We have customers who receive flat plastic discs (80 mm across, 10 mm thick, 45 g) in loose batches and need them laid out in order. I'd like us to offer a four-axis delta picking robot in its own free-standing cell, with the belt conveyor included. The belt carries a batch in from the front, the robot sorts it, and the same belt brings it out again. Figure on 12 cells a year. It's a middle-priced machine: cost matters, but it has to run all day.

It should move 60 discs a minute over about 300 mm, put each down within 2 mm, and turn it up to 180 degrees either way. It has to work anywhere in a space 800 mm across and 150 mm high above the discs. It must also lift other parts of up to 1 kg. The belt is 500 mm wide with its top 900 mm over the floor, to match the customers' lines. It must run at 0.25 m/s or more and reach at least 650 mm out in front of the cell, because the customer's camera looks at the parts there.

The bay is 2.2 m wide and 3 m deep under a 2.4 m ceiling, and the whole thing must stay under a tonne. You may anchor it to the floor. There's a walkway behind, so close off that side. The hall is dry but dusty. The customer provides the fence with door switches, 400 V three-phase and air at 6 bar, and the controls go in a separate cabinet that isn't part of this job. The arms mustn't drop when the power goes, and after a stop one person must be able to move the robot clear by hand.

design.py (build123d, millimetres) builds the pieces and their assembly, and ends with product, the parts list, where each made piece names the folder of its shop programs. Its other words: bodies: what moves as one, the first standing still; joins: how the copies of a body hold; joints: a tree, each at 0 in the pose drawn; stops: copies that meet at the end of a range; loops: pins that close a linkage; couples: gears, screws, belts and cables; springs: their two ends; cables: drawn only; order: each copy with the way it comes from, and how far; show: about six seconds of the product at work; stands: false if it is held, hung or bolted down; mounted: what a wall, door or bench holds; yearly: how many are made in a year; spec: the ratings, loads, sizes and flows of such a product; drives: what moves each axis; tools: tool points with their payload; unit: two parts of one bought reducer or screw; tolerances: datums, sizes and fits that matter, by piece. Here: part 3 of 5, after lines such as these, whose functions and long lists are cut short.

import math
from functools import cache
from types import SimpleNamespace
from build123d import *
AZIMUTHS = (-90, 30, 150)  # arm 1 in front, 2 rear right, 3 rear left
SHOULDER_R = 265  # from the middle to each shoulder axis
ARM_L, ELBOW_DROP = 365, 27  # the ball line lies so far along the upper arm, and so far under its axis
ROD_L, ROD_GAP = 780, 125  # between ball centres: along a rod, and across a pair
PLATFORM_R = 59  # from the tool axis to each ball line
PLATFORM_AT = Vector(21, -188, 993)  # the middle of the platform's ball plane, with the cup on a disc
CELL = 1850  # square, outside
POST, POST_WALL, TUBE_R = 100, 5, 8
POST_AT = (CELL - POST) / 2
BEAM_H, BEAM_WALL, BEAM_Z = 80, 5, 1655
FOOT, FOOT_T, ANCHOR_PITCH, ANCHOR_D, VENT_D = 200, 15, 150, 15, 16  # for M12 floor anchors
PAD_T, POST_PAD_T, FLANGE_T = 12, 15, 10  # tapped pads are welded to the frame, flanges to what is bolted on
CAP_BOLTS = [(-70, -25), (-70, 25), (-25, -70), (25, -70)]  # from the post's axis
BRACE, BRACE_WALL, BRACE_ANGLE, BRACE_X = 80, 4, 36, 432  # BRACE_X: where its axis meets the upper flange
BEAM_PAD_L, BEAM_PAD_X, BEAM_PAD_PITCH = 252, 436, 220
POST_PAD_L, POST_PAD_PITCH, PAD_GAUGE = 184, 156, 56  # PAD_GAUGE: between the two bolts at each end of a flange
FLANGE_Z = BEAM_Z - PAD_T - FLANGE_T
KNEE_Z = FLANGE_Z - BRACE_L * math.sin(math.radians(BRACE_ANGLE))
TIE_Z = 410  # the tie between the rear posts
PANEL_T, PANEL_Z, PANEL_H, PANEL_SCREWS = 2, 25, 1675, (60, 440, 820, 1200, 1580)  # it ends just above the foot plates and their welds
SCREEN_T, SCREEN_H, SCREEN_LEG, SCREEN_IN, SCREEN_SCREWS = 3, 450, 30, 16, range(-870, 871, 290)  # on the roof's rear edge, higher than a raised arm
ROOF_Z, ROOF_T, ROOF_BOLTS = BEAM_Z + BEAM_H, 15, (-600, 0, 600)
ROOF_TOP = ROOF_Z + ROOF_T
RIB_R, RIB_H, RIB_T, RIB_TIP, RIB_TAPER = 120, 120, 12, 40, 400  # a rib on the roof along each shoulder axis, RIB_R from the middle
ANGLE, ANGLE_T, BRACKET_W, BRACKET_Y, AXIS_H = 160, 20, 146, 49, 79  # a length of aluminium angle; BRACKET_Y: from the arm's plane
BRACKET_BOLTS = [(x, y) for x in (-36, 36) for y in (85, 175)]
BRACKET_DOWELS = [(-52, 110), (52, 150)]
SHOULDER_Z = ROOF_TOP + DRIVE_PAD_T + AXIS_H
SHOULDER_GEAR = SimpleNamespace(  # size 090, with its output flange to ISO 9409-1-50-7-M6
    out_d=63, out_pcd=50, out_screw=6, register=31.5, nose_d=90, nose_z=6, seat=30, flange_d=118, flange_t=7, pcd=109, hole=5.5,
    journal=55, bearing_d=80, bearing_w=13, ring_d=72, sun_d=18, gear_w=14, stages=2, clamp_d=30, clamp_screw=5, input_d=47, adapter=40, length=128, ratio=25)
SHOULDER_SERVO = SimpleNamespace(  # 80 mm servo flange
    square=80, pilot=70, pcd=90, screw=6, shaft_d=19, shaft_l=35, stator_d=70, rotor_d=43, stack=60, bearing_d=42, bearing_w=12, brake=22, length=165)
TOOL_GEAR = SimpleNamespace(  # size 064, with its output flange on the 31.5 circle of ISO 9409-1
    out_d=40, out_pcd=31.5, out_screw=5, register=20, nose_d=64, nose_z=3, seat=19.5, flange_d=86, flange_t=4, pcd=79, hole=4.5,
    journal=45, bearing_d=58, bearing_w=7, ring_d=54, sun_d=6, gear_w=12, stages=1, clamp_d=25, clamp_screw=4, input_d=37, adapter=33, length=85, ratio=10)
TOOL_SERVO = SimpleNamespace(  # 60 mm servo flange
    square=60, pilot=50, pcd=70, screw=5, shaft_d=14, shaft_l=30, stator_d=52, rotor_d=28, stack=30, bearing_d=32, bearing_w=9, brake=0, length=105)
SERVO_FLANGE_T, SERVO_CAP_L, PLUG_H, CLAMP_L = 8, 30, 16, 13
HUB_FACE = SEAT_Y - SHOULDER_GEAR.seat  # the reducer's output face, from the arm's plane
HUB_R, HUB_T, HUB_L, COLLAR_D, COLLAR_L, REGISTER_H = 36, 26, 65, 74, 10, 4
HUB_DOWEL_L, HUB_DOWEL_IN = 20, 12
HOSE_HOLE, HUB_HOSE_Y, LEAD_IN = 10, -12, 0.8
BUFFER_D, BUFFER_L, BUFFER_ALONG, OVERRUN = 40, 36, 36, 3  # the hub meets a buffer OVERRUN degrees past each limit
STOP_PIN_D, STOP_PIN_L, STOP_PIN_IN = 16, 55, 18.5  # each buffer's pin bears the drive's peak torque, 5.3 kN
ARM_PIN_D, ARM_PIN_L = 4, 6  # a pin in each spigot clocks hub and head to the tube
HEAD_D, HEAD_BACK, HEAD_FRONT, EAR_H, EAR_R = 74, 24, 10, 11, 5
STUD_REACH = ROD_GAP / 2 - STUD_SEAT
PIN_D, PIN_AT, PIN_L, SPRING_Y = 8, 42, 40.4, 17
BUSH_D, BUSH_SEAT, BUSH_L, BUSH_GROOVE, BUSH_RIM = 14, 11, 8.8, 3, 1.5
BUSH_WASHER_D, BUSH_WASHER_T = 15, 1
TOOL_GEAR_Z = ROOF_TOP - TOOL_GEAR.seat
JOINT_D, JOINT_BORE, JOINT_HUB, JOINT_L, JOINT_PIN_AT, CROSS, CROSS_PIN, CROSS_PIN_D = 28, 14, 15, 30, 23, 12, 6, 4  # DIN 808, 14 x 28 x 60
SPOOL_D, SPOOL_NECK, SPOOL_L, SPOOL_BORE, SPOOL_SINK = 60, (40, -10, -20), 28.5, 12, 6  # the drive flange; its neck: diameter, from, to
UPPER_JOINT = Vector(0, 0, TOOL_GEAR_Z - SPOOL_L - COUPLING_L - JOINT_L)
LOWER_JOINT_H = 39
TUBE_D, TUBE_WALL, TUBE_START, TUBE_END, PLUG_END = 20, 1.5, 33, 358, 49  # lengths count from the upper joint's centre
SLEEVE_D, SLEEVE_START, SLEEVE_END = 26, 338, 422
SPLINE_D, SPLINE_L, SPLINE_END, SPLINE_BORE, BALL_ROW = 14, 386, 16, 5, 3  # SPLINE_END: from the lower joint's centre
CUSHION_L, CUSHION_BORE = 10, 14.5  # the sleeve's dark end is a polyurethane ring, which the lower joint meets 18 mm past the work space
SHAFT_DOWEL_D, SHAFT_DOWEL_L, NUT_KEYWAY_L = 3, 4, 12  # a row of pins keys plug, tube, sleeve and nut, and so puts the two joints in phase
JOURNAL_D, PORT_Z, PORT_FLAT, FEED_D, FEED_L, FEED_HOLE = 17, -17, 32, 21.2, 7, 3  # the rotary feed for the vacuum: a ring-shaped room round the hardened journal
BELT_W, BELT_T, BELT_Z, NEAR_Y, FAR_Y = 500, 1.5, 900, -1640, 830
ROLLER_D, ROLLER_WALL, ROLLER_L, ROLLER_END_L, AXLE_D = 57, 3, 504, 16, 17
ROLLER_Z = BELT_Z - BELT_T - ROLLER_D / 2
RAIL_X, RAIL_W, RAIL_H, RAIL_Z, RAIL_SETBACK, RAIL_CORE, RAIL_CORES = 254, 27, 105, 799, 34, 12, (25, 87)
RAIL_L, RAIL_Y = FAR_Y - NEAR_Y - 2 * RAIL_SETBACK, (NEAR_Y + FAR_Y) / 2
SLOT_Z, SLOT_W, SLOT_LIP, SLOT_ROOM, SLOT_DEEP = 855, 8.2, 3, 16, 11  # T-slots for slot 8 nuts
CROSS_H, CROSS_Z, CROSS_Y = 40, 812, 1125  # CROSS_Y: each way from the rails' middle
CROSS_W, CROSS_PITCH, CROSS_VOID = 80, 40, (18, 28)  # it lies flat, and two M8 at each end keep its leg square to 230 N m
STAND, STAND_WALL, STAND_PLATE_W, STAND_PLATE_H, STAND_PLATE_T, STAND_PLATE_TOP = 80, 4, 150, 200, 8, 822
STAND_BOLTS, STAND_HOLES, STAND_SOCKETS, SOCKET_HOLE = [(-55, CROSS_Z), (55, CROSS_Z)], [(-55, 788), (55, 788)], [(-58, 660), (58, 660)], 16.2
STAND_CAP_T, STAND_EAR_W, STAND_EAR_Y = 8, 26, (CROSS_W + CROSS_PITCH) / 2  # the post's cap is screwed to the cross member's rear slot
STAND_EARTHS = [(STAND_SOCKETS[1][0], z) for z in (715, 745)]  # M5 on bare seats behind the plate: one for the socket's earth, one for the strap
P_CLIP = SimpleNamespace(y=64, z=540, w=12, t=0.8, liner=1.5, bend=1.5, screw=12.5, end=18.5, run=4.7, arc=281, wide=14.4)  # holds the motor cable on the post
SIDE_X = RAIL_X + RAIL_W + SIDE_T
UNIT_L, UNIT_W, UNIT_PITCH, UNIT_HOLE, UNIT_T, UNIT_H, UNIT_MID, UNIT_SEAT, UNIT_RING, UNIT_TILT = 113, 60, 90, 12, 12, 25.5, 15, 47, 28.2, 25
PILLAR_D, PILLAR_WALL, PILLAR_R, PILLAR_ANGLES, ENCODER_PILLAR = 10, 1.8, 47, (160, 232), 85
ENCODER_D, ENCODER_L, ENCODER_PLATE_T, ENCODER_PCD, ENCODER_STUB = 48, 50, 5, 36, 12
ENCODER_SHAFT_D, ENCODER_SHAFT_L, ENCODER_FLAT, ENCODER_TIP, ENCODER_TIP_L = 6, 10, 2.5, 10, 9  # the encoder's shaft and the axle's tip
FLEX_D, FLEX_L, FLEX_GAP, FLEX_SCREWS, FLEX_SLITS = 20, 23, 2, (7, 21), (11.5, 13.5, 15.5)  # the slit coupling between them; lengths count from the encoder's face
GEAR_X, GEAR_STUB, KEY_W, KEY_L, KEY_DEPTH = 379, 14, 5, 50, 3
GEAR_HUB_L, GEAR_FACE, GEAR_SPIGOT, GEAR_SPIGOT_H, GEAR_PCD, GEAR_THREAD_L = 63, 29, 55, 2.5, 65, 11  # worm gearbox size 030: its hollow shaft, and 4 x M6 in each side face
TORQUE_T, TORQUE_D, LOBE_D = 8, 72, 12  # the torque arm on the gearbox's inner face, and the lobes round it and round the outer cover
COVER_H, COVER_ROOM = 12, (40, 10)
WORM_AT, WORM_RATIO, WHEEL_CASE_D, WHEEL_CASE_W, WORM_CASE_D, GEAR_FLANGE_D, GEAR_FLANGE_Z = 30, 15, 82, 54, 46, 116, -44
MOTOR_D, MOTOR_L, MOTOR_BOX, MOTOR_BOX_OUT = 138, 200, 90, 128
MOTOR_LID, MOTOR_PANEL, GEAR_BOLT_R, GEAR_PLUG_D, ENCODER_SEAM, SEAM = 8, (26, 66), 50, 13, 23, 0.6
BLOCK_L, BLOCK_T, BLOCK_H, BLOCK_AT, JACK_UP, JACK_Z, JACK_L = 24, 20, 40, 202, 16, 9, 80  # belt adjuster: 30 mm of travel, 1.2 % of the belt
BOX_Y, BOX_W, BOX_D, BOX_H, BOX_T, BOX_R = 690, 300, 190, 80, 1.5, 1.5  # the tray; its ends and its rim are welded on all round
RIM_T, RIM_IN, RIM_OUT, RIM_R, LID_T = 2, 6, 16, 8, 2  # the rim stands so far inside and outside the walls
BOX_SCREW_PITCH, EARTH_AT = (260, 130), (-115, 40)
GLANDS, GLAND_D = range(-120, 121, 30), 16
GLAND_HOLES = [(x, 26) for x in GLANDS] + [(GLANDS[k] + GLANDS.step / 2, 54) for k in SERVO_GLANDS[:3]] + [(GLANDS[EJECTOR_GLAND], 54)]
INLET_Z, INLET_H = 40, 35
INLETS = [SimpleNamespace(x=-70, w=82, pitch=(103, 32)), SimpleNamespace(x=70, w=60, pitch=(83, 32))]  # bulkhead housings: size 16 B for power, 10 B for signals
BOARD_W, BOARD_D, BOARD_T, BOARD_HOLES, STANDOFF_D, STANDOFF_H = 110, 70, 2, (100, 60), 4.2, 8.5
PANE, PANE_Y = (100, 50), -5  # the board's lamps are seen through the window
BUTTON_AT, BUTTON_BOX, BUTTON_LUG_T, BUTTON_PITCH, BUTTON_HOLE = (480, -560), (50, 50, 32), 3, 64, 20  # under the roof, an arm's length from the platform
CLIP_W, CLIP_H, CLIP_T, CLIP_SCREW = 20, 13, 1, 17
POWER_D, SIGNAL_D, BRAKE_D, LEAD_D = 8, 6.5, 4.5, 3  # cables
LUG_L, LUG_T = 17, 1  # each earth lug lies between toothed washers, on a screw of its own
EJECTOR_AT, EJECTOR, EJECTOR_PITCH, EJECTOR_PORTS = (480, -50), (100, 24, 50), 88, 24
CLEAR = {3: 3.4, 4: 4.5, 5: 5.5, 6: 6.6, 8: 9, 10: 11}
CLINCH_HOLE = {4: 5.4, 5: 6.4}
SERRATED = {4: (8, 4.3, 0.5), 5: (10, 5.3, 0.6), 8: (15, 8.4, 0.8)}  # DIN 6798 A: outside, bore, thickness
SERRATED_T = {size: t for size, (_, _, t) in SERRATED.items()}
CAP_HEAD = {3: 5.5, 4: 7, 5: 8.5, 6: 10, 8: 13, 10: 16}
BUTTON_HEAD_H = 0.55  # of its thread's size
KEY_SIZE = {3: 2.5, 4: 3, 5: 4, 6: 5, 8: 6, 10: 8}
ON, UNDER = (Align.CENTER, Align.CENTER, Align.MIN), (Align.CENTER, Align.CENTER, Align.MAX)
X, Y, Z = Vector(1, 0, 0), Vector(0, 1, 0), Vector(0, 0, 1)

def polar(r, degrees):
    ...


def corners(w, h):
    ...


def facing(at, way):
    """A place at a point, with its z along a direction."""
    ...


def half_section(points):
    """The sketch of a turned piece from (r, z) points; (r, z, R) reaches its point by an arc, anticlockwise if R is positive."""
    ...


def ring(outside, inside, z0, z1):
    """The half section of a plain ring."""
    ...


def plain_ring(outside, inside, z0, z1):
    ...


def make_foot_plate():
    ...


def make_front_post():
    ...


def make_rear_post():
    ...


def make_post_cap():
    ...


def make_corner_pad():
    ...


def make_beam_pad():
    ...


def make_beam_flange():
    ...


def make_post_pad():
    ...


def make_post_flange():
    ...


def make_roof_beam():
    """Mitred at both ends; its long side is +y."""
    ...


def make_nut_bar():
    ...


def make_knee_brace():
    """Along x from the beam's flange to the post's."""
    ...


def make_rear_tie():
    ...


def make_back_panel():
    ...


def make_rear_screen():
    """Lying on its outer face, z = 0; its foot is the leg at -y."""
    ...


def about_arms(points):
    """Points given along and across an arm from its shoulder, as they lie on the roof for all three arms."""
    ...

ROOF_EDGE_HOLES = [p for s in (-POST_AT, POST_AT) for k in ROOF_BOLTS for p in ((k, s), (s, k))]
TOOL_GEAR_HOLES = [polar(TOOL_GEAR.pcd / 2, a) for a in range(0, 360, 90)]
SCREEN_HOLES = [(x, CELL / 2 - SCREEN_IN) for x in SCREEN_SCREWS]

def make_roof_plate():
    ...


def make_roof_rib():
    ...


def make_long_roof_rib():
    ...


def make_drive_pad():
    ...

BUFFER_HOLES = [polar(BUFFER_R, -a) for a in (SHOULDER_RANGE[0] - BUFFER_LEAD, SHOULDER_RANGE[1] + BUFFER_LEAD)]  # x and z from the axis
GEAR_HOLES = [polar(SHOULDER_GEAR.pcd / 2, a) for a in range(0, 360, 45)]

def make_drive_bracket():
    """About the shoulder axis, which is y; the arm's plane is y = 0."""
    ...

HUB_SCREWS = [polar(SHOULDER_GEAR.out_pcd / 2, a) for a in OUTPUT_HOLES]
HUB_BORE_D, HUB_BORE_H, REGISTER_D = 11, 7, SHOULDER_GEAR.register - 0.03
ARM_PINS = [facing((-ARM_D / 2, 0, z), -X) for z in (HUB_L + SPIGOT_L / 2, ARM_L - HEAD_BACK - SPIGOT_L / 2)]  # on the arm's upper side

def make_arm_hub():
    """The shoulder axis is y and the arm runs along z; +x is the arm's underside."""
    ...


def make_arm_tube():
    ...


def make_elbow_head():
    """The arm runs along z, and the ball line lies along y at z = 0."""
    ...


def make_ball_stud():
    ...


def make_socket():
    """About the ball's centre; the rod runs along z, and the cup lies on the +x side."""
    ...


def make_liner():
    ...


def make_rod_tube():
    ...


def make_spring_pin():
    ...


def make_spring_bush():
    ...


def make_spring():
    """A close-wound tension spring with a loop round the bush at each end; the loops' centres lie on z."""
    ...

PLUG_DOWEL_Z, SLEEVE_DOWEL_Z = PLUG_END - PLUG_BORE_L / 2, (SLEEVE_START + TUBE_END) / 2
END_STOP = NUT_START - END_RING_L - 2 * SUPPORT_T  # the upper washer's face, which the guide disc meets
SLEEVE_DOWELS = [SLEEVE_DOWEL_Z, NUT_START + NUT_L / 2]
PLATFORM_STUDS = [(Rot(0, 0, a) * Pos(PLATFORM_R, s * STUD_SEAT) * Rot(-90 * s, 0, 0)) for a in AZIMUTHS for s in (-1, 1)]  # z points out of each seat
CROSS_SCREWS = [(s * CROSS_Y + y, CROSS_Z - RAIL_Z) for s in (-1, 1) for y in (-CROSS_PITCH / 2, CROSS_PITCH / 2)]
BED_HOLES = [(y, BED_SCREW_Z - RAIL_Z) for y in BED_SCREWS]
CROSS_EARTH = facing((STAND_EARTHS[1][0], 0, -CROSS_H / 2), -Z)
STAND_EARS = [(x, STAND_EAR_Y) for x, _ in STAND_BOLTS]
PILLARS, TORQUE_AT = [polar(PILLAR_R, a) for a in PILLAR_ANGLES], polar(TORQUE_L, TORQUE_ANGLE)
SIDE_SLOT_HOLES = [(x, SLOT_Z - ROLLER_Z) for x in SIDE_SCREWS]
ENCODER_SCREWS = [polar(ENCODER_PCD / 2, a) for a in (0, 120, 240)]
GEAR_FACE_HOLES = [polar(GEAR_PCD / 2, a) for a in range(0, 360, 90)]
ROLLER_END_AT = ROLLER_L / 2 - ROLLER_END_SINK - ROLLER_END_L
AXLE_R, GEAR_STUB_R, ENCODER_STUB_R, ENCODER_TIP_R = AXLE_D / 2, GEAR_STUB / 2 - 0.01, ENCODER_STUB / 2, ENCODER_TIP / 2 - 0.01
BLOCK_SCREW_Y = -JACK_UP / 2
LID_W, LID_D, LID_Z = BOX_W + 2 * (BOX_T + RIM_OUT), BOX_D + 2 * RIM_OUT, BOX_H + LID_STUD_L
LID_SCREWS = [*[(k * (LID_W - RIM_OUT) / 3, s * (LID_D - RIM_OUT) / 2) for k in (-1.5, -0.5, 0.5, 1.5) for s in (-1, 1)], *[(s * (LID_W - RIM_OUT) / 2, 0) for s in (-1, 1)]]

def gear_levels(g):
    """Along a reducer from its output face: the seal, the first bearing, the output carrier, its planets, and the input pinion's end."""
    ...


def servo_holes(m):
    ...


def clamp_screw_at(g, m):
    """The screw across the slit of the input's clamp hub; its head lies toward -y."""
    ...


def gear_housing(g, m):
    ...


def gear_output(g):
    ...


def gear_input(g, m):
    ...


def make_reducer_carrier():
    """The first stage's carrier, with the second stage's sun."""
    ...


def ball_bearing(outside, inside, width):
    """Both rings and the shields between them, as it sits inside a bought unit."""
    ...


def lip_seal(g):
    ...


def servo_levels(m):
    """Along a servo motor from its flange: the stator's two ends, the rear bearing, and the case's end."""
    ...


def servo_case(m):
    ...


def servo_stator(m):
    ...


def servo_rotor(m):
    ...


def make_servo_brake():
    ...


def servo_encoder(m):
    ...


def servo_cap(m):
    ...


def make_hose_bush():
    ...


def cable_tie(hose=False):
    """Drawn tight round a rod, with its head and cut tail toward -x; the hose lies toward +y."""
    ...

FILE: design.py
UNIT_SET_SCREWS = [facing((*polar(AXLE_D / 2, a), 28.5), (*polar(1, a), 0)) for a in (-100, 20)]  # where their tips bear
FLEX_SET_SCREWS = [facing((0, -r, -z), -Y) for r, z in zip((ENCODER_FLAT, ENCODER_TIP_R), FLEX_SCREWS)]


def make_bearing_unit_ring():
    with BuildPart() as inner:
        revolve(ring(UNIT_RING, AXLE_D + 0.03, 2.3, 33.3), Axis.Z)
        with Locations(*UNIT_SET_SCREWS):
            Cylinder(6 / 2, 12, mode=Mode.SUBTRACT)
    return inner.part


def make_belt_encoder_shaft():
    with BuildPart() as shaft:
        revolve(half_section([(0, -ENCODER_SHAFT_L), (ENCODER_SHAFT_D / 2 - 0.01, -ENCODER_SHAFT_L), (ENCODER_SHAFT_D / 2 - 0.01, 0), (9, 0), (9, 29.95), (0, 29.95)]), Axis.Z)
        with Locations((0, -ENCODER_FLAT, -FLEX_GAP)):
            Box(ENCODER_SHAFT_D, ENCODER_SHAFT_D, ENCODER_SHAFT_L, align=(Align.CENTER, Align.MAX, Align.MAX), mode=Mode.SUBTRACT)
    return shaft.part


def make_encoder_coupling():
    with BuildPart() as coupling:
        revolve(ring(FLEX_D, ENCODER_SHAFT_D, -FLEX_GAP - FLEX_L, -FLEX_GAP), Axis.Z)
        with Locations((0, 0, -FLEX_SLITS[0])):
            Cylinder(ENCODER_TIP / 2, FLEX_L, align=UNDER, mode=Mode.SUBTRACT)
        with Locations(*[Pos(0, 0, -z) * Rot(0, 0, 90 * k) * Pos(side * 1.5, 0) * Rot(0, 0, 90 - 90 * side) for k, z in enumerate(FLEX_SLITS) for side in (-1, 1)]):
            Box(FLEX_D, FLEX_D, 0.8, align=(Align.MIN, Align.CENTER, Align.CENTER), mode=Mode.SUBTRACT)
        with Locations(*FLEX_SET_SCREWS):
            Cylinder(3 / 2, FLEX_D, align=ON, mode=Mode.SUBTRACT)
            Cylinder(3 / 2, 1, align=UNDER, mode=Mode.SUBTRACT)
    return coupling.part


MOTOR_TOP, GEAR_HUB_D = GEAR_FLANGE_Z - 10, 25
WORM = Plane((WORM_AT, 0, 0), x_dir=Z, z_dir=Y)  # the gearmotor: z is the output axis, y is up, and the worm stands at x = WORM_AT


def make_worm_gearbox():
    with BuildPart() as case:
        Cylinder(WHEEL_CASE_D / 2 - 2, WHEEL_CASE_W)
        with Locations(*[(0, 0, z) for z in (-24, -11.5, 0, 11.5, 24)]):
            Cylinder(WHEEL_CASE_D / 2, 3)  # cooling ribs
        Cylinder(GEAR_PCD / 2 + 5, 2 * GEAR_FACE)  # the two side faces
        Cylinder(GEAR_SPIGOT / 2, 2 * (GEAR_FACE + GEAR_SPIGOT_H))
        with Locations((-27, 30), (-27, -27)):
            Box(16, 8, 40)  # mounting pads
        with Locations(facing((0, 0, 0), -X)):
            Cylinder(GEAR_PLUG_D / 2, WHEEL_CASE_D / 2 + 0.5, align=ON)  # the boss for an oil plug
        with Locations(WORM.offset(GEAR_FLANGE_Z)):
            Cylinder(WORM_CASE_D / 2, 1 - 2 * GEAR_FLANGE_Z, align=ON)
            Cylinder(GEAR_FLANGE_D / 2, GEAR_FLANGE_Z - MOTOR_TOP, align=UNDER)
        with BuildSketch(WORM.offset(GEAR_FLANGE_Z)), PolarLocations(GEAR_BOLT_R, 4, 45):
            RegularPolygon(5, 6, major_radius=False)  # the motor flange's bolts
        extrude(amount=4)
        with Locations(WORM.offset(-GEAR_FLANGE_Z - 4)):
            Cylinder(12.05, 100, align=UNDER, mode=Mode.SUBTRACT)
        Cylinder(WORM_AT - 11, 20.1, mode=Mode.SUBTRACT)
        Hole(GEAR_HUB_D / 2 + 0.05)
        with Locations(*[facing((x, y, s * GEAR_FACE), Z * s) for x, y in GEAR_FACE_HOLES for s in (-1, 1)]):
            Cylinder(6 / 2, GEAR_THREAD_L, align=UNDER, mode=Mode.SUBTRACT)
    return case.part


COVER_SEAT = COVER_H - 4  # the face that its screws bear on


def make_gearbox_cover():
    """It guards the hollow shaft's free end."""
    with BuildPart() as cover:
        Cylinder(TORQUE_D / 2, COVER_H, align=ON)
        fillet(cover.edges().group_by(Axis.Z)[-1], 2)
        with PolarLocations(GEAR_PCD / 2 + 1, 8):
            Cylinder(LOBE_D / 2, COVER_SEAT, align=ON)
        Cylinder(GEAR_SPIGOT / 2 + 0.1, GEAR_SPIGOT_H + 0.5, align=ON, mode=Mode.SUBTRACT)
        Cylinder(COVER_ROOM[0] / 2, COVER_ROOM[1], align=ON, mode=Mode.SUBTRACT)
        with Locations(*[(x, y, COVER_H) for x, y in GEAR_FACE_HOLES]):
            CounterBoreHole(CLEAR[6] / 2, 11.5 / 2, COVER_H - COVER_SEAT)
    return cover.part


def make_worm_wheel():
    with BuildPart() as wheel:
        Cylinder(WORM_AT - 12.1, 20)
        Cylinder(GEAR_HUB_D / 2, GEAR_HUB_L)
        Hole(GEAR_STUB / 2)
        chamfer(wheel.edges(Select.LAST).filter_by(GeomType.CIRCLE), 0.6)
        with Locations((0, GEAR_STUB / 2)):
            Box(KEY_W + 0.02, 2 * (KEY_W - KEY_DEPTH) + 0.4, 100, mode=Mode.SUBTRACT)
    return wheel.part


def make_belt_motor():
    """Along z from its flange, downward; the terminal box is toward +x."""
    with BuildPart() as motor:
        revolve(half_section([
            (12.05, 0), (12.05, -20), (36, -20), (36, 60 - MOTOR_L), (12.05, 60 - MOTOR_L), (12.05, 50 - MOTOR_L),
            (MOTOR_D / 2 - 4, 50 - MOTOR_L), (MOTOR_D / 2 - 4, 8 - MOTOR_L),
            (0, 8 - MOTOR_L), (0, -MOTOR_L), (MOTOR_D / 2 - 6, -MOTOR_L), (MOTOR_D / 2, 6 - MOTOR_L, 6), (MOTOR_D / 2, 55 - MOTOR_L), (MOTOR_D / 2 - 9, 55 - MOTOR_L),
            (MOTOR_D / 2 - 9, -22), (MOTOR_D / 2 - 3, -22), (MOTOR_D / 2 - 3, -16), (MOTOR_D / 2 - 6, -15),
            (MOTOR_D / 2 - 7, -4), (GEAR_FLANGE_D / 2 + 2, -3), (GEAR_FLANGE_D / 2 + 2, 0)]), Axis.Z)
        with Locations((0, 0, -22)), PolarLocations(MOTOR_D / 2 - 5.5, 28):
            Box(11, 3, MOTOR_L - 77, align=UNDER)  # fins
        with Locations((0, 0, -12)), PolarLocations(MOTOR_D / 2 - 3, 4, 45):
            Cylinder(6, 24, align=UNDER)  # the end shield's lugs
        with BuildSketch(Plane.XY.offset(-12)), PolarLocations(MOTOR_D / 2 - 2, 4, 45):
            RegularPolygon(3.5, 6, major_radius=False)  # the tie rods' heads
        extrude(amount=4)
        with Locations((MOTOR_BOX_OUT - 10, 0, -24)):
            Box(MOTOR_BOX_OUT - MOTOR_D / 2, MOTOR_BOX - 6, MOTOR_BOX - 6, align=(Align.MAX, Align.CENTER, Align.MAX))
        with Locations((MOTOR_BOX_OUT, 0, -21)):
            Box(40, MOTOR_BOX, MOTOR_BOX, align=(Align.MAX, Align.CENTER, Align.MAX))  # the terminal box
        lid = Plane((MOTOR_BOX_OUT, 0, -21 - MOTOR_BOX / 2), x_dir=Y, z_dir=X)
        with BuildSketch(lid.offset(-MOTOR_LID)):
            Rectangle(MOTOR_BOX, MOTOR_BOX)
            Rectangle(MOTOR_BOX - 2 * SEAM, MOTOR_BOX - 2 * SEAM, mode=Mode.SUBTRACT)
        extrude(amount=SEAM, mode=Mode.SUBTRACT)  # its lid's seam
        with Locations(lid), GridLocations(MOTOR_BOX - 14, MOTOR_BOX - 14, 2, 2):
            Cylinder(3.5, 2, align=ON)  # the lid's screws
        with Locations(*[lid.origin + Vector(-MOTOR_LID - 2 - MOTOR_PANEL[0] / 2, side * MOTOR_BOX / 2) for side in (-1, 1)]):
            Box(MOTOR_PANEL[0], 2, MOTOR_PANEL[1], mode=Mode.SUBTRACT)  # knock-out panels
        with Locations((MOTOR_BOX_OUT - 25, 0, -21 - MOTOR_BOX)):
            Cylinder(10, 18, align=UNDER)  # its gland
    return motor.part


def make_belt_motor_rotor():
    with BuildPart() as rotor:
        with Locations((0, 0, -MOTOR_TOP + 35)):
            Cylinder(12, 35 - MOTOR_TOP + MOTOR_L - 20, align=UNDER)  # the worm and the shaft
        with Locations((0, 0, -40)):
            Cylinder(35.6, MOTOR_L - 120, align=UNDER)
        with Locations((0, 0, 32 - MOTOR_L)), PolarLocations(30, 7):
            Box(44, 3, 20)  # the fan
    return rotor.part


def make_belt_encoder():
    with BuildPart() as encoder:
        revolve(half_section([
            (9.05, 0), (ENCODER_D / 2, 0), (ENCODER_D / 2, 10), (ENCODER_D / 2 - 0.6, 10), (ENCODER_D / 2 - 0.6, ENCODER_L - 2), (ENCODER_D / 2 - 2.6, ENCODER_L, 2),
            (0, ENCODER_L), (0, 30), (9.05, 30)]), Axis.Z)
        revolve(ring(ENCODER_D, ENCODER_D - 4 * SEAM, ENCODER_SEAM, ENCODER_SEAM + SEAM), Axis.Z, mode=Mode.SUBTRACT)  # its cover's seam
        with Locations(*[facing((*polar(ENCODER_D / 2 - 2, a), ENCODER_SEAM + 4), (*polar(1, a), 0)) for a in (0, 120, 240)]):
            Cylinder(2, 2.4, align=ON)  # the cover's screws
        with Locations(*ENCODER_SCREWS):
            Cylinder(4 / 2, 7, align=ON, mode=Mode.SUBTRACT)
        with Locations(facing((0, 0, ENCODER_L - 12), X)):
            Cylinder(6, ENCODER_D / 2 + 12, align=ON)  # its plug, at the back
    return encoder.part


def make_slot_nut():
    """Its shoulders lie on z = 0, under the slot's lips; the slot runs along x."""
    with BuildPart() as nut:
        with BuildSketch(Plane.YZ):
            Polygon((-6.75, 0), (-6.75, -4), (-4.35, -6.4), (4.35, -6.4), (6.75, -4), (6.75, 0), (3.9, 0), (3.9, 1.2), (-3.9, 1.2), (-3.9, 0), align=None)
        extrude(amount=11, both=True)
        Hole(8 / 2)
    return nut.part


def parallel_key(length):
    with BuildPart() as key:
        with BuildSketch():
            SlotOverall(length - 0.1, KEY_W)
        extrude(amount=KEY_W)
    return key.part


def make_ejector():
    """A compact vacuum generator with its solenoid valve, silencer and vacuum switch."""
    w, d, h = EJECTOR
    with BuildPart() as ejector:
        Box(w, d, 6, align=ON)
        Box(w - 26, d, h, align=ON)
        fillet(ejector.edges().filter_by(Axis.Z).group_by(SortBy.LENGTH)[0], 3)
        with GridLocations(EJECTOR_PITCH, 0, 2, 1):
            Hole(CLEAR[5] / 2)
        with Locations(*[(x, 0, h) for x in (-EJECTOR_PORTS, 0, EJECTOR_PORTS)]):  # vacuum, M12 plug, air
            Cylinder(6.5, 14, align=ON)
    return ejector.part


def make_earth_lug():
    with BuildPart() as lug:
        with BuildSketch():
            Circle(5)
            Rectangle(4.5, LUG_L, align=(Align.CENTER, Align.MIN))
            Circle(5.3 / 2, mode=Mode.SUBTRACT)
        extrude(amount=LUG_T)
        with Locations(facing((0, LUG_L, 2.5), Y)):
            Cylinder(2.4, 8, align=UNDER)
    return lug.part


def serrated_washer(size):
    """Pressed flat."""
    outside, bore, t = SERRATED[size]
    with BuildPart() as washer:
        with BuildSketch():
            Circle(outside / 2)
            Circle(bore / 2, mode=Mode.SUBTRACT)
            with PolarLocations(outside / 2, 11):
                Rectangle(0.22 * outside, t, mode=Mode.SUBTRACT)
        extrude(amount=t)
    return washer.part


def make_gland():
    with BuildPart() as gland:
        with BuildSketch():
            RegularPolygon(19 / 2, 6, major_radius=False)
        extrude(amount=3.5)
        revolve(half_section([(0, -8), (GLAND_D / 2, -8), (GLAND_D / 2, 3), (7.6, 3), (7.6, 5.5), (10.6, 5.5), (10.6, 20), (7.6, 25), (0, 25)]), Axis.Z)
        Hole(8.4 / 2)
    return gland.part


def base_connector(size):
    with BuildPart() as inlet:
        with BuildSketch():
            RectangleRounded(size.pitch[0] + 10, size.pitch[1] + 11, 4)
            with Locations(*corners(*size.pitch)):
                Circle(CLEAR[4] / 2, mode=Mode.SUBTRACT)
        extrude(amount=6)
        with BuildSketch(Plane.XY.offset(6)):
            RectangleRounded(size.w + 8, INLET_H + 8, 4)
            RectangleRounded(size.w, INLET_H, 2, mode=Mode.SUBTRACT)
        extrude(amount=22)
        Box(size.w - 4, INLET_H - 2, 30)  # the contact insert
        with Locations((size.w / 2, INLET_H / 2, 6)):
            Box(6, 6, 16, align=(Align.MAX, Align.MAX, Align.MIN))  # the key that lets its plug in one way round
    return inlet.part


def panel_socket(pins, pin_d, keys):
    """M12 to IEC 61076-2; its pins and the keys in its mouth are its coding."""
    with BuildPart() as socket:
        with BuildSketch():
            RegularPolygon(19 / 2, 6, major_radius=False)
        extrude(amount=4)
        revolve(half_section([(0, -14), (GLAND_D / 2, -14), (GLAND_D / 2, 4), (6, 4), (6, 16), (4.2, 16), (4.2, 6), (0, 6)]), Axis.Z)
        with Locations((0, 0, 6)):
            with Locations(*pins):
                Cylinder(pin_d / 2, 6, align=ON)
            with Locations(*[polar(4.2, a) for a in keys]):
                Cylinder(0.7, 9, align=ON)
    return socket.part


def make_motor_socket():
    return panel_socket([polar(2.6, a) for a in range(0, 360, 90)], 1.5, (45, 135))


def make_encoder_socket():
    return panel_socket([(0, 0), *[polar(2.75, 116 + 51.4 * k) for k in range(7)]], 0.8, (90,))


MOTOR_GRIP = [(-2, POWER_D), (4.6, LEAD_D)]  # up from its axis, and across: the motor cable, the earth lead


def cord_grip(cables):
    """A gland with a female thread: it is the panel socket's nut, covers its terminals and grips its cables."""
    with BuildPart() as grip:
        add(nut(GLAND_D, 20, 12))
        revolve(half_section([(0, 12), (9.5, 12), (9.5, 26), (7.5, 30), (0, 30)]), Axis.Z)
        for up, d in cables:
            with Locations((0, -up)):
                Hole(d / 2 + 0.2)
    return grip.part


P_CLIP_AXIS, P_CLIP_LEGS = POWER_D / 2 + P_CLIP.liner + P_CLIP.t, 2 * P_CLIP.t + 0.2  # heights over the face that it lies on


def make_p_clip_band():
    """The cable runs along y, and the screw stands toward +x."""
    c = P_CLIP
    r, bend, upper = P_CLIP_AXIS - c.t / 2, c.bend + c.t / 2, P_CLIP_LEGS - c.t / 2
    fall = math.degrees(math.asin((P_CLIP_AXIS - upper - bend) / (r + bend)))
    heel = polar(r + bend, fall)[0]
    with BuildPart() as band:
        with BuildLine(Plane.XZ) as path:
            Line((c.end, c.t / 2), (0, c.t / 2))
            CenterArc((0, P_CLIP_AXIS), r, -90, -270 - fall)
            CenterArc((heel, upper + bend), bend, 180 - fall, 90 + fall)
            Line((heel, upper), (c.end, upper))
        with BuildSketch(Plane((c.end, 0, c.t / 2), x_dir=Y, z_dir=-X)):
            Rectangle(c.w, c.t)
        sweep(path=path.line)
        with Locations((c.screw, 0)):
            Hole(5.3 / 2)
        fillet(band.edges().filter_by(Axis.Z).group_by(Axis.X)[-1], 0.4 * c.w)
    return band.part


def make_p_clip_liner():
    c = P_CLIP
    with BuildPart() as liner:
        with BuildSketch(Plane.YZ) as section:  # a channel that grips the band's edges
            with Locations((0, c.liner / 2)):
                Rectangle(c.wide, 2 * c.t + c.liner)
            with Locations((0, c.t / 2)):
                Rectangle(c.w + 0.1, c.t + 0.1, mode=Mode.SUBTRACT)
            with Locations((0, -0.5)):
                Rectangle(c.w - 4, 1.2, mode=Mode.SUBTRACT)
        extrude(amount=c.run)
        revolve(section.sketch, Axis((0, 0, P_CLIP_AXIS), Y), c.arc)
        split(bisect_by=Plane.XY)
    return liner.part


def make_cable_clip():
    """A one-screw saddle: the cables run along x under it, and its foot lies toward +y."""
    w, h, t = CLIP_W / 2, CLIP_H, CLIP_T
    with BuildPart() as clip:
        with BuildSketch(Plane.YZ) as section:
            Polygon((-w - t, 0), (-w, 0), (-w, h), (w, h), (w, 0), (CLIP_SCREW + 6, 0), (CLIP_SCREW + 6, t), (w + t, t), (w + t, h + t), (-w - t, h + t), align=None)
            fillet(section.vertices().group_by(Axis.Y)[-1], 3 + t)
            fillet([v for v in section.vertices() if abs(v.Y - h) < 0.01], 3)
        extrude(amount=6, both=True)
        with Locations((0, CLIP_SCREW)):
            Hole(CLEAR[5] / 2)
    return clip.part


def make_lid_window():
    with BuildPart() as pane:
        Box(PANE[0] + 20, PANE[1] + 20, 2, align=UNDER)
    return pane.part


BUTTON_GLAND_L = 22


def make_button():
    """A guarded push button in a box with two lugs; its back is z = 0, and its gland stands through the roof."""
    w, d, h = BUTTON_BOX
    with BuildPart() as button:
        with BuildSketch():
            SlotOverall(BUTTON_PITCH + 14, 14)
            with GridLocations(BUTTON_PITCH, 0, 2, 1):
                Circle(CLEAR[5] / 2, mode=Mode.SUBTRACT)
        extrude(amount=BUTTON_LUG_T)
        with BuildSketch():
            RectangleRounded(w, d, 5)
        extrude(amount=h)
        revolve(half_section([(0, h), (12, h), (12, h + 6), (9, h + 6), (9, h + 2), (8, h + 2), (8, h + 5), (0, h + 5)]), Axis.Z)
        Cylinder(7.5, BUTTON_GLAND_L, align=UNDER)
    return button.part

# ================================================================ fasteners
def screw(size, length, head="cap"):
    """ISO 4762 (cap), ISO 7380 (button) or ISO 4017 (hex), with the face that bears on z = 0."""
    tip = min(0.6, size * 0.12)
    with BuildPart() as part:
        revolve(half_section([(0, -length), (size / 2 - tip, -length), (size / 2, tip - length), (size / 2, 0), (0, 0)]), Axis.Z)
        if head == "hex":
            with BuildSketch():
                RegularPolygon(CAP_HEAD[size] / 2, 6, major_radius=False, rotation=30)
            extrude(amount=0.64 * size)
        else:
            r, h = (CAP_HEAD[size] / 2, size) if head == "cap" else ({3: 5.7, 4: 7.6, 5: 9.5, 6: 10.5}[size] / 2, BUTTON_HEAD_H * size)
            crown = [(r, 0.9 * h), (r - 0.1 * h, h)] if head == "cap" else [(r, 0.15 * h), (0.42 * size, h, 1.1 * size)]
            revolve(half_section([(0, 0), (r, 0), *crown, (0, h)]), Axis.Z)
            with BuildSketch(Plane.XY.offset(h)):
                RegularPolygon((KEY_SIZE[size] if head == "cap" else 0.62 * size) / 2, 6, major_radius=False)
            extrude(amount=-0.55 * h, mode=Mode.SUBTRACT)
    return part.part


def set_screw(size, length):
    """ISO 4026, with its top face on z = 0."""
    tip = size / 10
    with BuildPart() as part:
        revolve(half_section([(0, -length), (size / 2 - tip, -length), (size / 2, tip - length), (size / 2, 0), (0, 0)]), Axis.Z)
        with BuildSketch():
            RegularPolygon(size / 4, 6, major_radius=False)
        extrude(amount=-0.4 * length, mode=Mode.SUBTRACT)
    return part.part


def nut(size, across, height):
    with BuildPart() as part:
        with BuildSketch():
            RegularPolygon(across / 2, 6, major_radius=False)
            Circle(size / 2, mode=Mode.SUBTRACT)
        extrude(amount=height)
    return part.part


def make_nylon_nut():
    """ISO 10511 M4."""
    with BuildPart() as part:
        add(nut(4, 7, 3.2))
        revolve(half_section([(2, 3.2), (3.3, 3.2), (3.3, 4.5), (2.8, 5), (2, 5)]), Axis.Z)
    return part.part


def clinch_nut(size):
    """Its body stands on z = 0, and its shank lies in the sheet."""
    with BuildPart() as part:
        revolve(ring({4: 7.9, 5: 8.7}[size], size, 0, 2), Axis.Z)
        revolve(ring(CLINCH_HOLE[size], size, -0.9, 0), Axis.Z)
    return part.part


def dowel(d, length):
    with BuildPart() as part:
        Cylinder(d / 2, length, align=ON)
        chamfer(part.edges().filter_by(GeomType.CIRCLE), d / 10)
    return part.part


def diamond_pin(d, length, shank):
    """Round where it is pressed in; its head bears along x only, so that it clocks a flange and leaves the centring to the register."""
    with BuildPart() as pin:
        add(dowel(d, length))
        Cylinder((d + 0.015) / 2, shank - 1, align=ON)
        with BuildSketch(Plane.XY.offset(shank)):
            Circle(d)
            Polygon((0.75 * d, 0), (0, 0.37 * d), (-0.75 * d, 0), (0, -0.37 * d), align=None, mode=Mode.SUBTRACT)
        extrude(amount=length - shank, mode=Mode.SUBTRACT)
    return pin.part


def make_spring_dowel():
    with BuildPart() as part:
        revolve(ring(CROSS_PIN_D, CROSS_PIN_D - 1.6, 1 - JOINT_D / 2, JOINT_D / 2 - 1), Axis.Z)
        Box(CROSS_PIN_D, 0.5, JOINT_D, align=(Align.MIN, Align.CENTER, Align.CENTER), mode=Mode.SUBTRACT)
    return part.part


def make_standoff():
    with BuildPart() as part:
        revolve(ring(STANDOFF_D, 3, 0, STANDOFF_H + BOX_T), Axis.Z)
    return part.part


def shoulder_angle(azimuth, platform=PLATFORM_AT):
    """Degrees below the horizontal at which an upper arm holds the platform at a place."""
    out = Vector(*polar(1, azimuth))
    to_wrist = platform + out * (PLATFORM_R - SHOULDER_R) - Z * SHOULDER_Z
    ahead, down, lever = to_wrist.dot(out), -to_wrist.Z, math.hypot(ARM_L, ELBOW_DROP)
    opening = math.acos((to_wrist.length**2 + lever**2 - ROD_L**2) / (2 * lever * math.hypot(ahead, down)))
    return math.degrees(math.atan2(down, ahead) - opening - math.atan2(ELBOW_DROP, ARM_L))


def point(place, x=0, y=0, z=0):
    return (place * Pos(x, y, z)).position


def way(place, x=0, y=0, z=0):
    return point(place, x, y, z) - place.position


FLIP = Rot(180, 0, 0)
ANGLES = [shoulder_angle(a) for a in AZIMUTHS]
STATIONS = [Rot(0, 0, a) * Pos(SHOULDER_R, 0, SHOULDER_Z) for a in AZIMUTHS]  # x outward, y along the shoulder axis
DRIVE_PADS = [s * Pos(0, 0, ROOF_TOP - SHOULDER_Z) for s in STATIONS]
RIBS = [Rot(0, 0, a) * Plane((RIB_R - RIB_T / 2, 0, ROOF_TOP), x_dir=Y, z_dir=X).location for a in AZIMUTHS]
ARMS = [s * Rot(0, 90 + a, 0) for s, a in zip(STATIONS, ANGLES)]  # z along the arm, x toward its underside
GEARS = [s * Pos(0, HUB_FACE) * Rot(-90, 0, 0) for s in STATIONS]
STOPS = [s * facing((x, BRACKET_Y, z), -Y) for s in STATIONS for x, z in BUFFER_HOLES]
OUTPUTS = [g * Rot(0, 0, a) for g, a in zip(GEARS, ANGLES)]
SERVOS = [g * Pos(0, 0, SHOULDER_GEAR.length) for g in GEARS]
HEADS = [a * Pos(0, 0, ARM_L) for a in ARMS]
PLATFORM = Pos(PLATFORM_AT)
ELBOW_STUDS = [h * facing((ELBOW_DROP, s * ROD_GAP / 2, 0), -s * Y) for h in HEADS for s in (-1, 1)]
WRIST_STUDS = [PLATFORM * p * Pos(0, 0, STUD_REACH) * FLIP for p in PLATFORM_STUDS]


def rod_place(elbow, wrist):
    """At the elbow's ball, with z along the rod and x away from the other rod of the pair."""
    along, out = (wrist.position - elbow.position).normalized(), way(elbow, z=-1)
    return Plane(elbow.position, x_dir=out - along * out.dot(along), z_dir=along).location


RODS = [rod_place(e, w) for e, w in zip(ELBOW_STUDS, WRIST_STUDS)]
SOCKETS = [p for r in RODS for p in (r, r * Pos(0, 0, ROD_L) * FLIP)]
PINS = [s * Pos(0, 0, PIN_AT) * Rot(-90, 0, 0) for s in SOCKETS]
PIN_ENDS = [p * turn * Pos(0, 0, PIN_L / 2) for p in PINS for turn in (Pos(), FLIP)]
SPRINGS = [Plane(point(RODS[k], 0, y, z), x_dir=way(RODS[k], y=1).cross(way(ELBOW_STUDS[k], z=1)), z_dir=way(ELBOW_STUDS[k], z=1)).location
           for k in (0, 2, 4) for z in (PIN_AT, ROD_L - PIN_AT) for y in (-SPRING_Y, SPRING_Y)]
TIES = {0: 527, 2: 95, 5: 558}  # rod: how far from its elbow
HOSE_ROD, HOSE_TIES, SHAFT_TIE = 3, (58, 546), SLEEVE_START - 3

TOOL_GEAR_AT = Pos(0, 0, TOOL_GEAR_Z)
TOOL_SERVO_AT = TOOL_GEAR_AT * Pos(0, 0, TOOL_GEAR.length) * Rot(0, 0, 180)
COUPLING = TOOL_GEAR_AT * Pos(0, 0, -SPOOL_L)
LOWER_JOINT = PLATFORM_AT + Z * LOWER_JOINT_H
SHAFT_L, SHAFT_WAY = (LOWER_JOINT - UPPER_JOINT).length, (LOWER_JOINT - UPPER_JOINT).normalized()
SHAFT_PIN = X.cross(SHAFT_WAY).normalized()  # both inner yokes have their pins this way, so the joints' speed errors cancel
SHAFT = Plane(UPPER_JOINT, x_dir=SHAFT_PIN, z_dir=SHAFT_WAY).location
YOKES = [Pos(UPPER_JOINT), SHAFT, SHAFT * Pos(0, 0, SHAFT_L) * FLIP, Pos(LOWER_JOINT) * FLIP]
CROSSES = [Plane(p, x_dir=X, z_dir=X.cross(SHAFT_PIN)).location for p in (UPPER_JOINT, LOWER_JOINT)]
SPLINE_TOP = SHAFT_L - SPLINE_END - SPLINE_L
SPLINE = SHAFT * Pos(0, 0, SPLINE_TOP)
SLIDE_RANGE = [SLEEVE_END + CUSHION_L + JOINT_L - SHAFT_L, END_STOP - SPLINE_TOP]
SHAFT_DOWELS = [SHAFT * facing((d / 2 - SHAFT_DOWEL_L, 0, z), X) for d, z in ((TUBE_D, PLUG_DOWEL_Z), *[(SLEEVE_D, z) for z in SLEEVE_DOWELS])]

POSTS = [Rot(0, 0, a) * Pos(POST_AT, POST_AT) for a in (180, 270, 0, 90)]  # front left, front right, rear right, rear left
BEAMS = [Rot(0, 0, a) * Pos(0, POST_AT, BEAM_Z + BEAM_H / 2) for a in (180, 270, 0, 90)]
KNEES = [Pos(0, y) * Rot(0, 0, a) for y in (-POST_AT, POST_AT) for a in (180, 0)]  # +x toward the post
BEAM_PADS = [k * Pos(BEAM_PAD_X, 0, BEAM_Z) * FLIP for k in KNEES]
POST_PADS = [k * Pos(POST_AT - POST / 2, 0, z) * Rot(0, -90, 0) for k, z in zip(KNEES + KNEES[2:], [KNEE_Z] * 4 + [TIE_Z] * 2)]

ROLLERS = [Plane((0, y, ROLLER_Z), x_dir=Y, z_dir=X).location for y in (NEAR_Y, FAR_Y)]  # z to the right, y up
ROLLER_ENDS = [r * turn * Pos(0, 0, ROLLER_END_AT) * Rot(0, 0, 90) for r in ROLLERS for turn in (Pos(), FLIP)]
ENDS = [ROLLERS[0], ROLLERS[1] * Rot(0, 180, 0)]  # x toward the middle of the conveyor
SIDES = [(e, s) for e in ENDS for s in (-1, 1)]
UNITS = [e * Pos(0, 0, s * SIDE_X) * Rot(0, 0, UNIT_TILT) * Rot(0, 90 - 90 * s, 0) for e, s in SIDES]
GEARMOTOR = ROLLERS[0] * Pos(0, 0, GEAR_X)
BELT_MOTOR = GEARMOTOR * WORM.offset(MOTOR_TOP).location
ENCODER_PLATE = ROLLERS[0] * Pos(0, 0, -SIDE_X - ENCODER_PILLAR - ENCODER_PLATE_T)
BELT_ENCODER = ENCODER_PLATE * FLIP
RAILS = [Pos(0, RAIL_Y, RAIL_Z) * Rot(0, 0, a) * Pos(RAIL_X, 0) for a in (180, 0)]
STANDS = [Pos(0, RAIL_Y) * Rot(0, 0, a) * Pos(0, -CROSS_Y - CROSS_W / 2) for a in (0, 180)]  # on each cross member's outer face
CROSS_MEMBERS = [s * Pos(0, CROSS_W / 2, CROSS_Z) for s in STANDS]
CROSS_FIXINGS, BED_FIXINGS = ([r * facing((RAIL_W, y, z), X) for r in RAILS for y, z in holes] for holes in (CROSS_SCREWS, BED_HOLES))
STAND_PLATES = [s * Rot(90, 0, 0) for s in STANDS]
BLOCKS = [e * Pos(BLOCK_AT, SLOT_Z - ROLLER_Z - s * BLOCK_SCREW_Y, s * (RAIL_X + RAIL_W)) * Rot(90 - 90 * s, 0, 0) for e, s in SIDES[2:]]
SLOTS = [  # where a screw enters a slot: on the profile's face, z outward
    *[e * Pos(x, y, s * (RAIL_X + RAIL_W)) * Rot(90 - 90 * s, 0, 0) for e, s in SIDES for x, y in SIDE_SLOT_HOLES],
    *[b * Pos(0, BLOCK_SCREW_Y) for b in BLOCKS],
    *[p * Pos(x, z) for p in STAND_PLATES for x, z in STAND_BOLTS],
    *[s * Pos(x, y, CROSS_Z - CROSS_H / 2) * FLIP for s in STANDS for x, y in STAND_EARS]]
STAND_FIXINGS = [p * Pos(0, 0, STAND_PLATE_T) for p in SLOTS[10:14]] + [p * Pos(0, 0, STAND_CAP_T) for p in SLOTS[14:]]
TORQUE_PILLAR = ROLLERS[0] * Pos(*TORQUE_AT, SIDE_X)
CABLE_CLIP = STANDS[0] * Plane((STAND / 2, P_CLIP.y, P_CLIP.z), x_dir=-Y, z_dir=X).location
CLIP_FIXING = CABLE_CLIP * Pos(P_CLIP.screw, 0, P_CLIP_LEGS)

BOX = Pos(0, BOX_Y, ROOF_TOP)
BOARD = BOX * Pos(0, 0, BOX_T + STANDOFF_H)
GLAND_PLACES = [BOX * Pos(x, -BOX_D / 2, z) * Rot(90, 0, 0) for x, z in GLAND_HOLES]
EARTH_SEATS = [  # z outward, y along the lug: on the box's floor, twice behind the stand plate, under the cross member
    BOX * Pos(*EARTH_AT, BOX_T), *[STAND_PLATES[0] * Pos(x, z) * turn for (x, z), turn in zip(STAND_EARTHS, (FLIP, Rot(0, 180, 0)))],
    CROSS_MEMBERS[0] * Pos(CROSS_EARTH.position) * FLIP]
EARTHS = [p * Pos(0, 0, SERRATED_T[5]) for p in EARTH_SEATS]  # the lugs' undersides
LID_FIXINGS = [BOX * Pos(x, y, LID_Z + LID_T) for x, y in LID_SCREWS]
INLET_PLACES = [BOX * Pos(inlet.x, BOX_D / 2, INLET_Z) * Rot(-90, 0, 0) for inlet in INLETS]
INLET_SCREWS = [p * Pos(x, y) for p, inlet in zip(INLET_PLACES, INLETS) for x, y in corners(*inlet.pitch)]
BUTTON = Pos(*BUTTON_AT, ROOF_Z) * FLIP
SOCKET_PLACES = [STAND_PLATES[0] * Pos(x, z, STAND_PLATE_T) for x, z in STAND_SOCKETS]
PORT = PLATFORM * facing((0, PORT_FLAT, PORT_Z), Y)
GRIPS = [p * Pos(0, 0, -STAND_PLATE_T) * FLIP for p in SOCKET_PLACES]


def placed(part, places):
    return [place * part for place in places]


if __name__ == "__main__":
    G, M, g4, m4 = SHOULDER_GEAR, SHOULDER_SERVO, TOOL_GEAR, TOOL_SERVO
    bolt = screw(10, 20, "hex")
    assembly = Compound(children=[
        *placed(make_roof_plate(), [Pos(0, 0, ROOF_Z)]),  # Roof plate
        *placed(make_roof_rib(), RIBS[:2]),  # Roof rib
        RIBS[2] * make_long_roof_rib(),  # Long roof rib-1
        *placed(make_drive_pad(), DRIVE_PADS),  # Drive pad
        *placed(make_foot_plate(), POSTS + [s * Pos(0, STAND / 2) for s in STANDS]),  # Foot plate
        *placed(make_front_post(), [p * Pos(0, 0, FOOT_T) for p in POSTS[:2]]),  # Front post
        *placed(make_rear_post(), [Pos(x, POST_AT, FOOT_T) for x in (POST_AT, -POST_AT)]),  # Rear post
        *placed(make_post_cap(), [p * Pos(0, 0, FLANGE_Z) for p in POSTS]),  # Post cap
        *placed(make_corner_pad(), [p * Pos(0, 0, BEAM_Z - PAD_T) for p in POSTS]),  # Corner pad
        *placed(make_roof_beam(), BEAMS),  # Roof beam
        *placed(make_nut_bar(), [b * Pos(0, 0, BEAM_H / 2 - BEAM_WALL) for b in BEAMS]),  # Nut bar
        *placed(make_beam_pad(), BEAM_PADS),  # Beam pad
        *placed(make_beam_flange(), [p * Pos(0, 0, PAD_T) for p in BEAM_PADS]),  # Beam flange
        *placed(make_post_pad(), POST_PADS),  # Post pad
        *placed(make_post_flange(), [p * Pos(0, 0, POST_PAD_T) for p in POST_PADS]),  # Post flange
        *placed(make_knee_brace(), [k * Pos(BRACE_X, 0, FLANGE_Z) * Rot(0, BRACE_ANGLE, 0) for k in KNEES]),  # Knee brace
        Pos(0, POST_AT, TIE_Z) * make_rear_tie(),  # Rear tie-1
        Pos(0, CELL / 2 + PANEL_T) * Rot(90, 0, 0) * make_back_panel(),  # Back panel-1
        *placed(screw(10, 20), [p * Pos(x, y, FLANGE_Z) * FLIP for p in POSTS for x, y in CAP_BOLTS]),  # Corner screw
        *placed(bolt, [p * Pos(x, y, PAD_T + FLANGE_T) for p in BEAM_PADS for x, y in corners(BEAM_PAD_PITCH, PAD_GAUGE)]),  # Frame bolt
        *placed(bolt, [p * Pos(x, y, POST_PAD_T + FLANGE_T) for p in POST_PADS for x, y in corners(POST_PAD_PITCH, PAD_GAUGE)]),  # Frame bolt
        *placed(plain_ring(20, 10.5, 0, 2), [Pos(x, y, ROOF_TOP) for x, y in ROOF_EDGE_HOLES]),  # Roof washer
        *placed(screw(10, 35, "hex"), [Pos(x, y, ROOF_TOP + 2) for x, y in ROOF_EDGE_HOLES]),  # Roof bolt
        *placed(screw(5, 8, "button"), [facing((x, CELL / 2 + PANEL_T, z), Y) for x in (-POST_AT, POST_AT) for z in PANEL_SCREWS]),  # Panel screw
        Pos(0, CELL / 2, ROOF_TOP + SCREEN_H / 2) * Rot(90, 0, 0) * make_rear_screen(),  # Rear screen-1
        *placed(screw(5, 10, "button"), [Pos(x, y, ROOF_TOP + SCREEN_T) for x, y in SCREEN_HOLES]),  # Screen screw

        *placed(make_drive_bracket(), STATIONS),  # Drive bracket
        *placed(plain_ring(20, 10.5, 0, 2), [Pos(x, y, ROOF_Z) * FLIP for x, y in about_arms(BRACKET_BOLTS)]),  # Bracket washer
        *placed(screw(10, 40), [Pos(x, y, ROOF_Z - 2) * FLIP for x, y in about_arms(BRACKET_BOLTS)]),  # Bracket bolt
        *placed(dowel(8, 28), [s * Pos(x, y, -AXIS_H - 14) for s in STATIONS for x, y in BRACKET_DOWELS]),  # Bracket dowel
        *placed(dowel(STOP_PIN_D - 0.025, STOP_PIN_L), [p * Pos(0, 0, -STOP_PIN_IN) for p in STOPS]),  # Stop pin
        *placed(plain_ring(BUFFER_D, STOP_PIN_D + 0.1, 0, BUFFER_L), STOPS),  # Stop buffer
        *placed(gear_housing(G, M), GEARS),  # Reducer housing
        *placed(gear_output(G), OUTPUTS),  # Reducer output
        *placed(make_reducer_carrier(), GEARS),  # Reducer first stage
        *placed(gear_input(G, M), GEARS),  # Reducer input
        *placed(ball_bearing(G.bearing_d, G.journal, G.bearing_w),
                [p * Pos(0, 0, gear_levels(G)[1] + z) for p in GEARS for z in (0, G.bearing_w + 3)]),  # Reducer output bearing
        *placed(ball_bearing(G.input_d, G.clamp_d, 9), [p * Pos(0, 0, gear_levels(G)[4] + 2) for p in GEARS]),  # Reducer input bearing
        *placed(lip_seal(G), GEARS),  # Reducer seal
        *placed(screw(5, 20), [p * Pos(x, y, G.seat + G.flange_t) for p in GEARS for x, y in GEAR_HOLES]),  # Reducer screw
        *placed(screw(5, 16), [p * clamp_screw_at(G, M) for p in GEARS]),  # Clamp screw
        *placed(servo_case(M), SERVOS),  # Shoulder motor case
        *placed(servo_stator(M), SERVOS),  # Shoulder motor stator
        *placed(servo_rotor(M), SERVOS),  # Shoulder motor rotor
        *placed(ball_bearing(M.bearing_d, M.shaft_d + 1, M.bearing_w), [p * Pos(0, 0, z) for p in SERVOS for z in (3, servo_levels(M)[2])]),  # Shoulder motor bearing
        *placed(make_servo_brake(), SERVOS),  # Shoulder brake
        *placed(servo_encoder(M), SERVOS),  # Shoulder encoder
        *placed(servo_cap(M), SERVOS),  # Shoulder motor cap
        *placed(screw(6, 20), [p * Pos(x, y, SERVO_FLANGE_T) for p in SERVOS for x, y in servo_holes(M)]),  # Motor screw

        *placed(make_arm_hub(), ARMS),  # Arm hub
        *placed(screw(6, 30), [a * facing((x, HUB_FACE - HUB_T + HUB_BORE_H, z), -Y) for a in ARMS for z, x in HUB_SCREWS]),  # Hub screw
        *placed(diamond_pin(6, HUB_DOWEL_L, HUB_DOWEL_IN), [a * Pos(0, HUB_FACE - HUB_DOWEL_IN, G.out_pcd / 2) * Rot(-90, 0, 0) for a in ARMS]),  # Hub dowel
        *placed(make_arm_tube(), ARMS),  # Upper arm tube
        *placed(make_elbow_head(), HEADS),  # Elbow head
        *placed(dowel(ARM_PIN_D, ARM_PIN_L), [a * p * Pos(0, 0, -ARM_PIN_L) for a in ARMS for p in ARM_PINS]),  # Arm pin
        *placed(make_ball_stud(), ELBOW_STUDS + WRIST_STUDS),  # Ball stud
        *placed(make_rod_tube(), RODS),  # Forearm tube
        *placed(make_socket(), SOCKETS),  # Socket
        *placed(make_liner(), [s * Rot(0, 90, 0) for s in SOCKETS]),  # Socket liner
        *placed(make_spring_pin(), PINS),  # Spring pin
        *placed(make_spring_bush(), [p * Pos(0, 0, -BUSH_L - 0.1) for p in PIN_ENDS]),  # Spring bush
        *placed(plain_ring(BUSH_WASHER_D, 5.3, 0, BUSH_WASHER_T), PIN_ENDS),  # Bush washer
        *placed(screw(5, 8, "button"), [p * Pos(0, 0, BUSH_WASHER_T) for p in PIN_ENDS]),  # Bush screw
        *placed(make_spring(), SPRINGS),  # Spring
        *placed(cable_tie(), [RODS[k] * Pos(0, 0, z) * Rot(0, 0, 0 if k == 2 else 180) for k, z in TIES.items()]
                + [SHAFT * Pos(0, 0, SHAFT_TIE) * Rot(0, 0, 90)]),  # Cable tie
        *placed(cable_tie(True), [RODS[HOSE_ROD] * Pos(0, 0, z) * Rot(0, 0, -90) for z in HOSE_TIES]),  # Hose tie
        *placed(make_hose_bush(), [ARMS[1] * Pos(0, HUB_HOSE_Y, HUB_L - COLLAR_L) * FLIP, HEADS[1] * Pos(0, 0, HEAD_FRONT)]),  # Hose grommet

        TOOL_GEAR_AT * gear_housing(g4, m4),  # Tool gearhead housing-1
        TOOL_GEAR_AT * Rot(0, 0, 45) * gear_output(g4),  # Tool gearhead output-1
        TOOL_GEAR_AT * gear_input(g4, m4),  # Tool gearhead input-1
        *placed(ball_bearing(g4.bearing_d, g4.journal, g4.bearing_w),
                [TOOL_GEAR_AT * Pos(0, 0, gear_levels(g4)[1] + z) for z in (0, g4.bearing_w + 3)]),  # Tool gearhead output bearing
        TOOL_GEAR_AT * Pos(0, 0, gear_levels(g4)[4] + 2) * ball_bearing(g4.input_d, g4.clamp_d, 7),  # Tool gearhead input bearing-1
        TOOL_GEAR_AT * lip_seal(g4),  # Tool gearhead seal-1
        *placed(screw(4, 25), [Pos(x, y, ROOF_Z) * FLIP for x, y in TOOL_GEAR_HOLES]),  # Gearhead screw
        *placed(make_nylon_nut(), [Pos(x, y, ROOF_TOP + g4.flange_t) for x, y in TOOL_GEAR_HOLES]),  # Gearhead nut
        TOOL_GEAR_AT * clamp_screw_at(g4, m4) * screw(4, 12),  # Tool clamp screw-1
        TOOL_SERVO_AT * servo_case(m4),  # Tool motor case-1
        TOOL_SERVO_AT * servo_stator(m4),  # Tool motor stator-1
        TOOL_SERVO_AT * servo_rotor(m4),  # Tool motor rotor-1
        *placed(ball_bearing(m4.bearing_d, m4.shaft_d + 1, m4.bearing_w), [TOOL_SERVO_AT * Pos(0, 0, z) for z in (3, servo_levels(m4)[2])]),  # Tool motor bearing
        TOOL_SERVO_AT * servo_encoder(m4),  # Tool encoder-1
        TOOL_SERVO_AT * servo_cap(m4),  # Tool motor cap-1
        *placed(screw(5, 20), [TOOL_SERVO_AT * Pos(x, y, SERVO_FLANGE_T) for x, y in servo_holes(m4)]),  # Tool motor screw
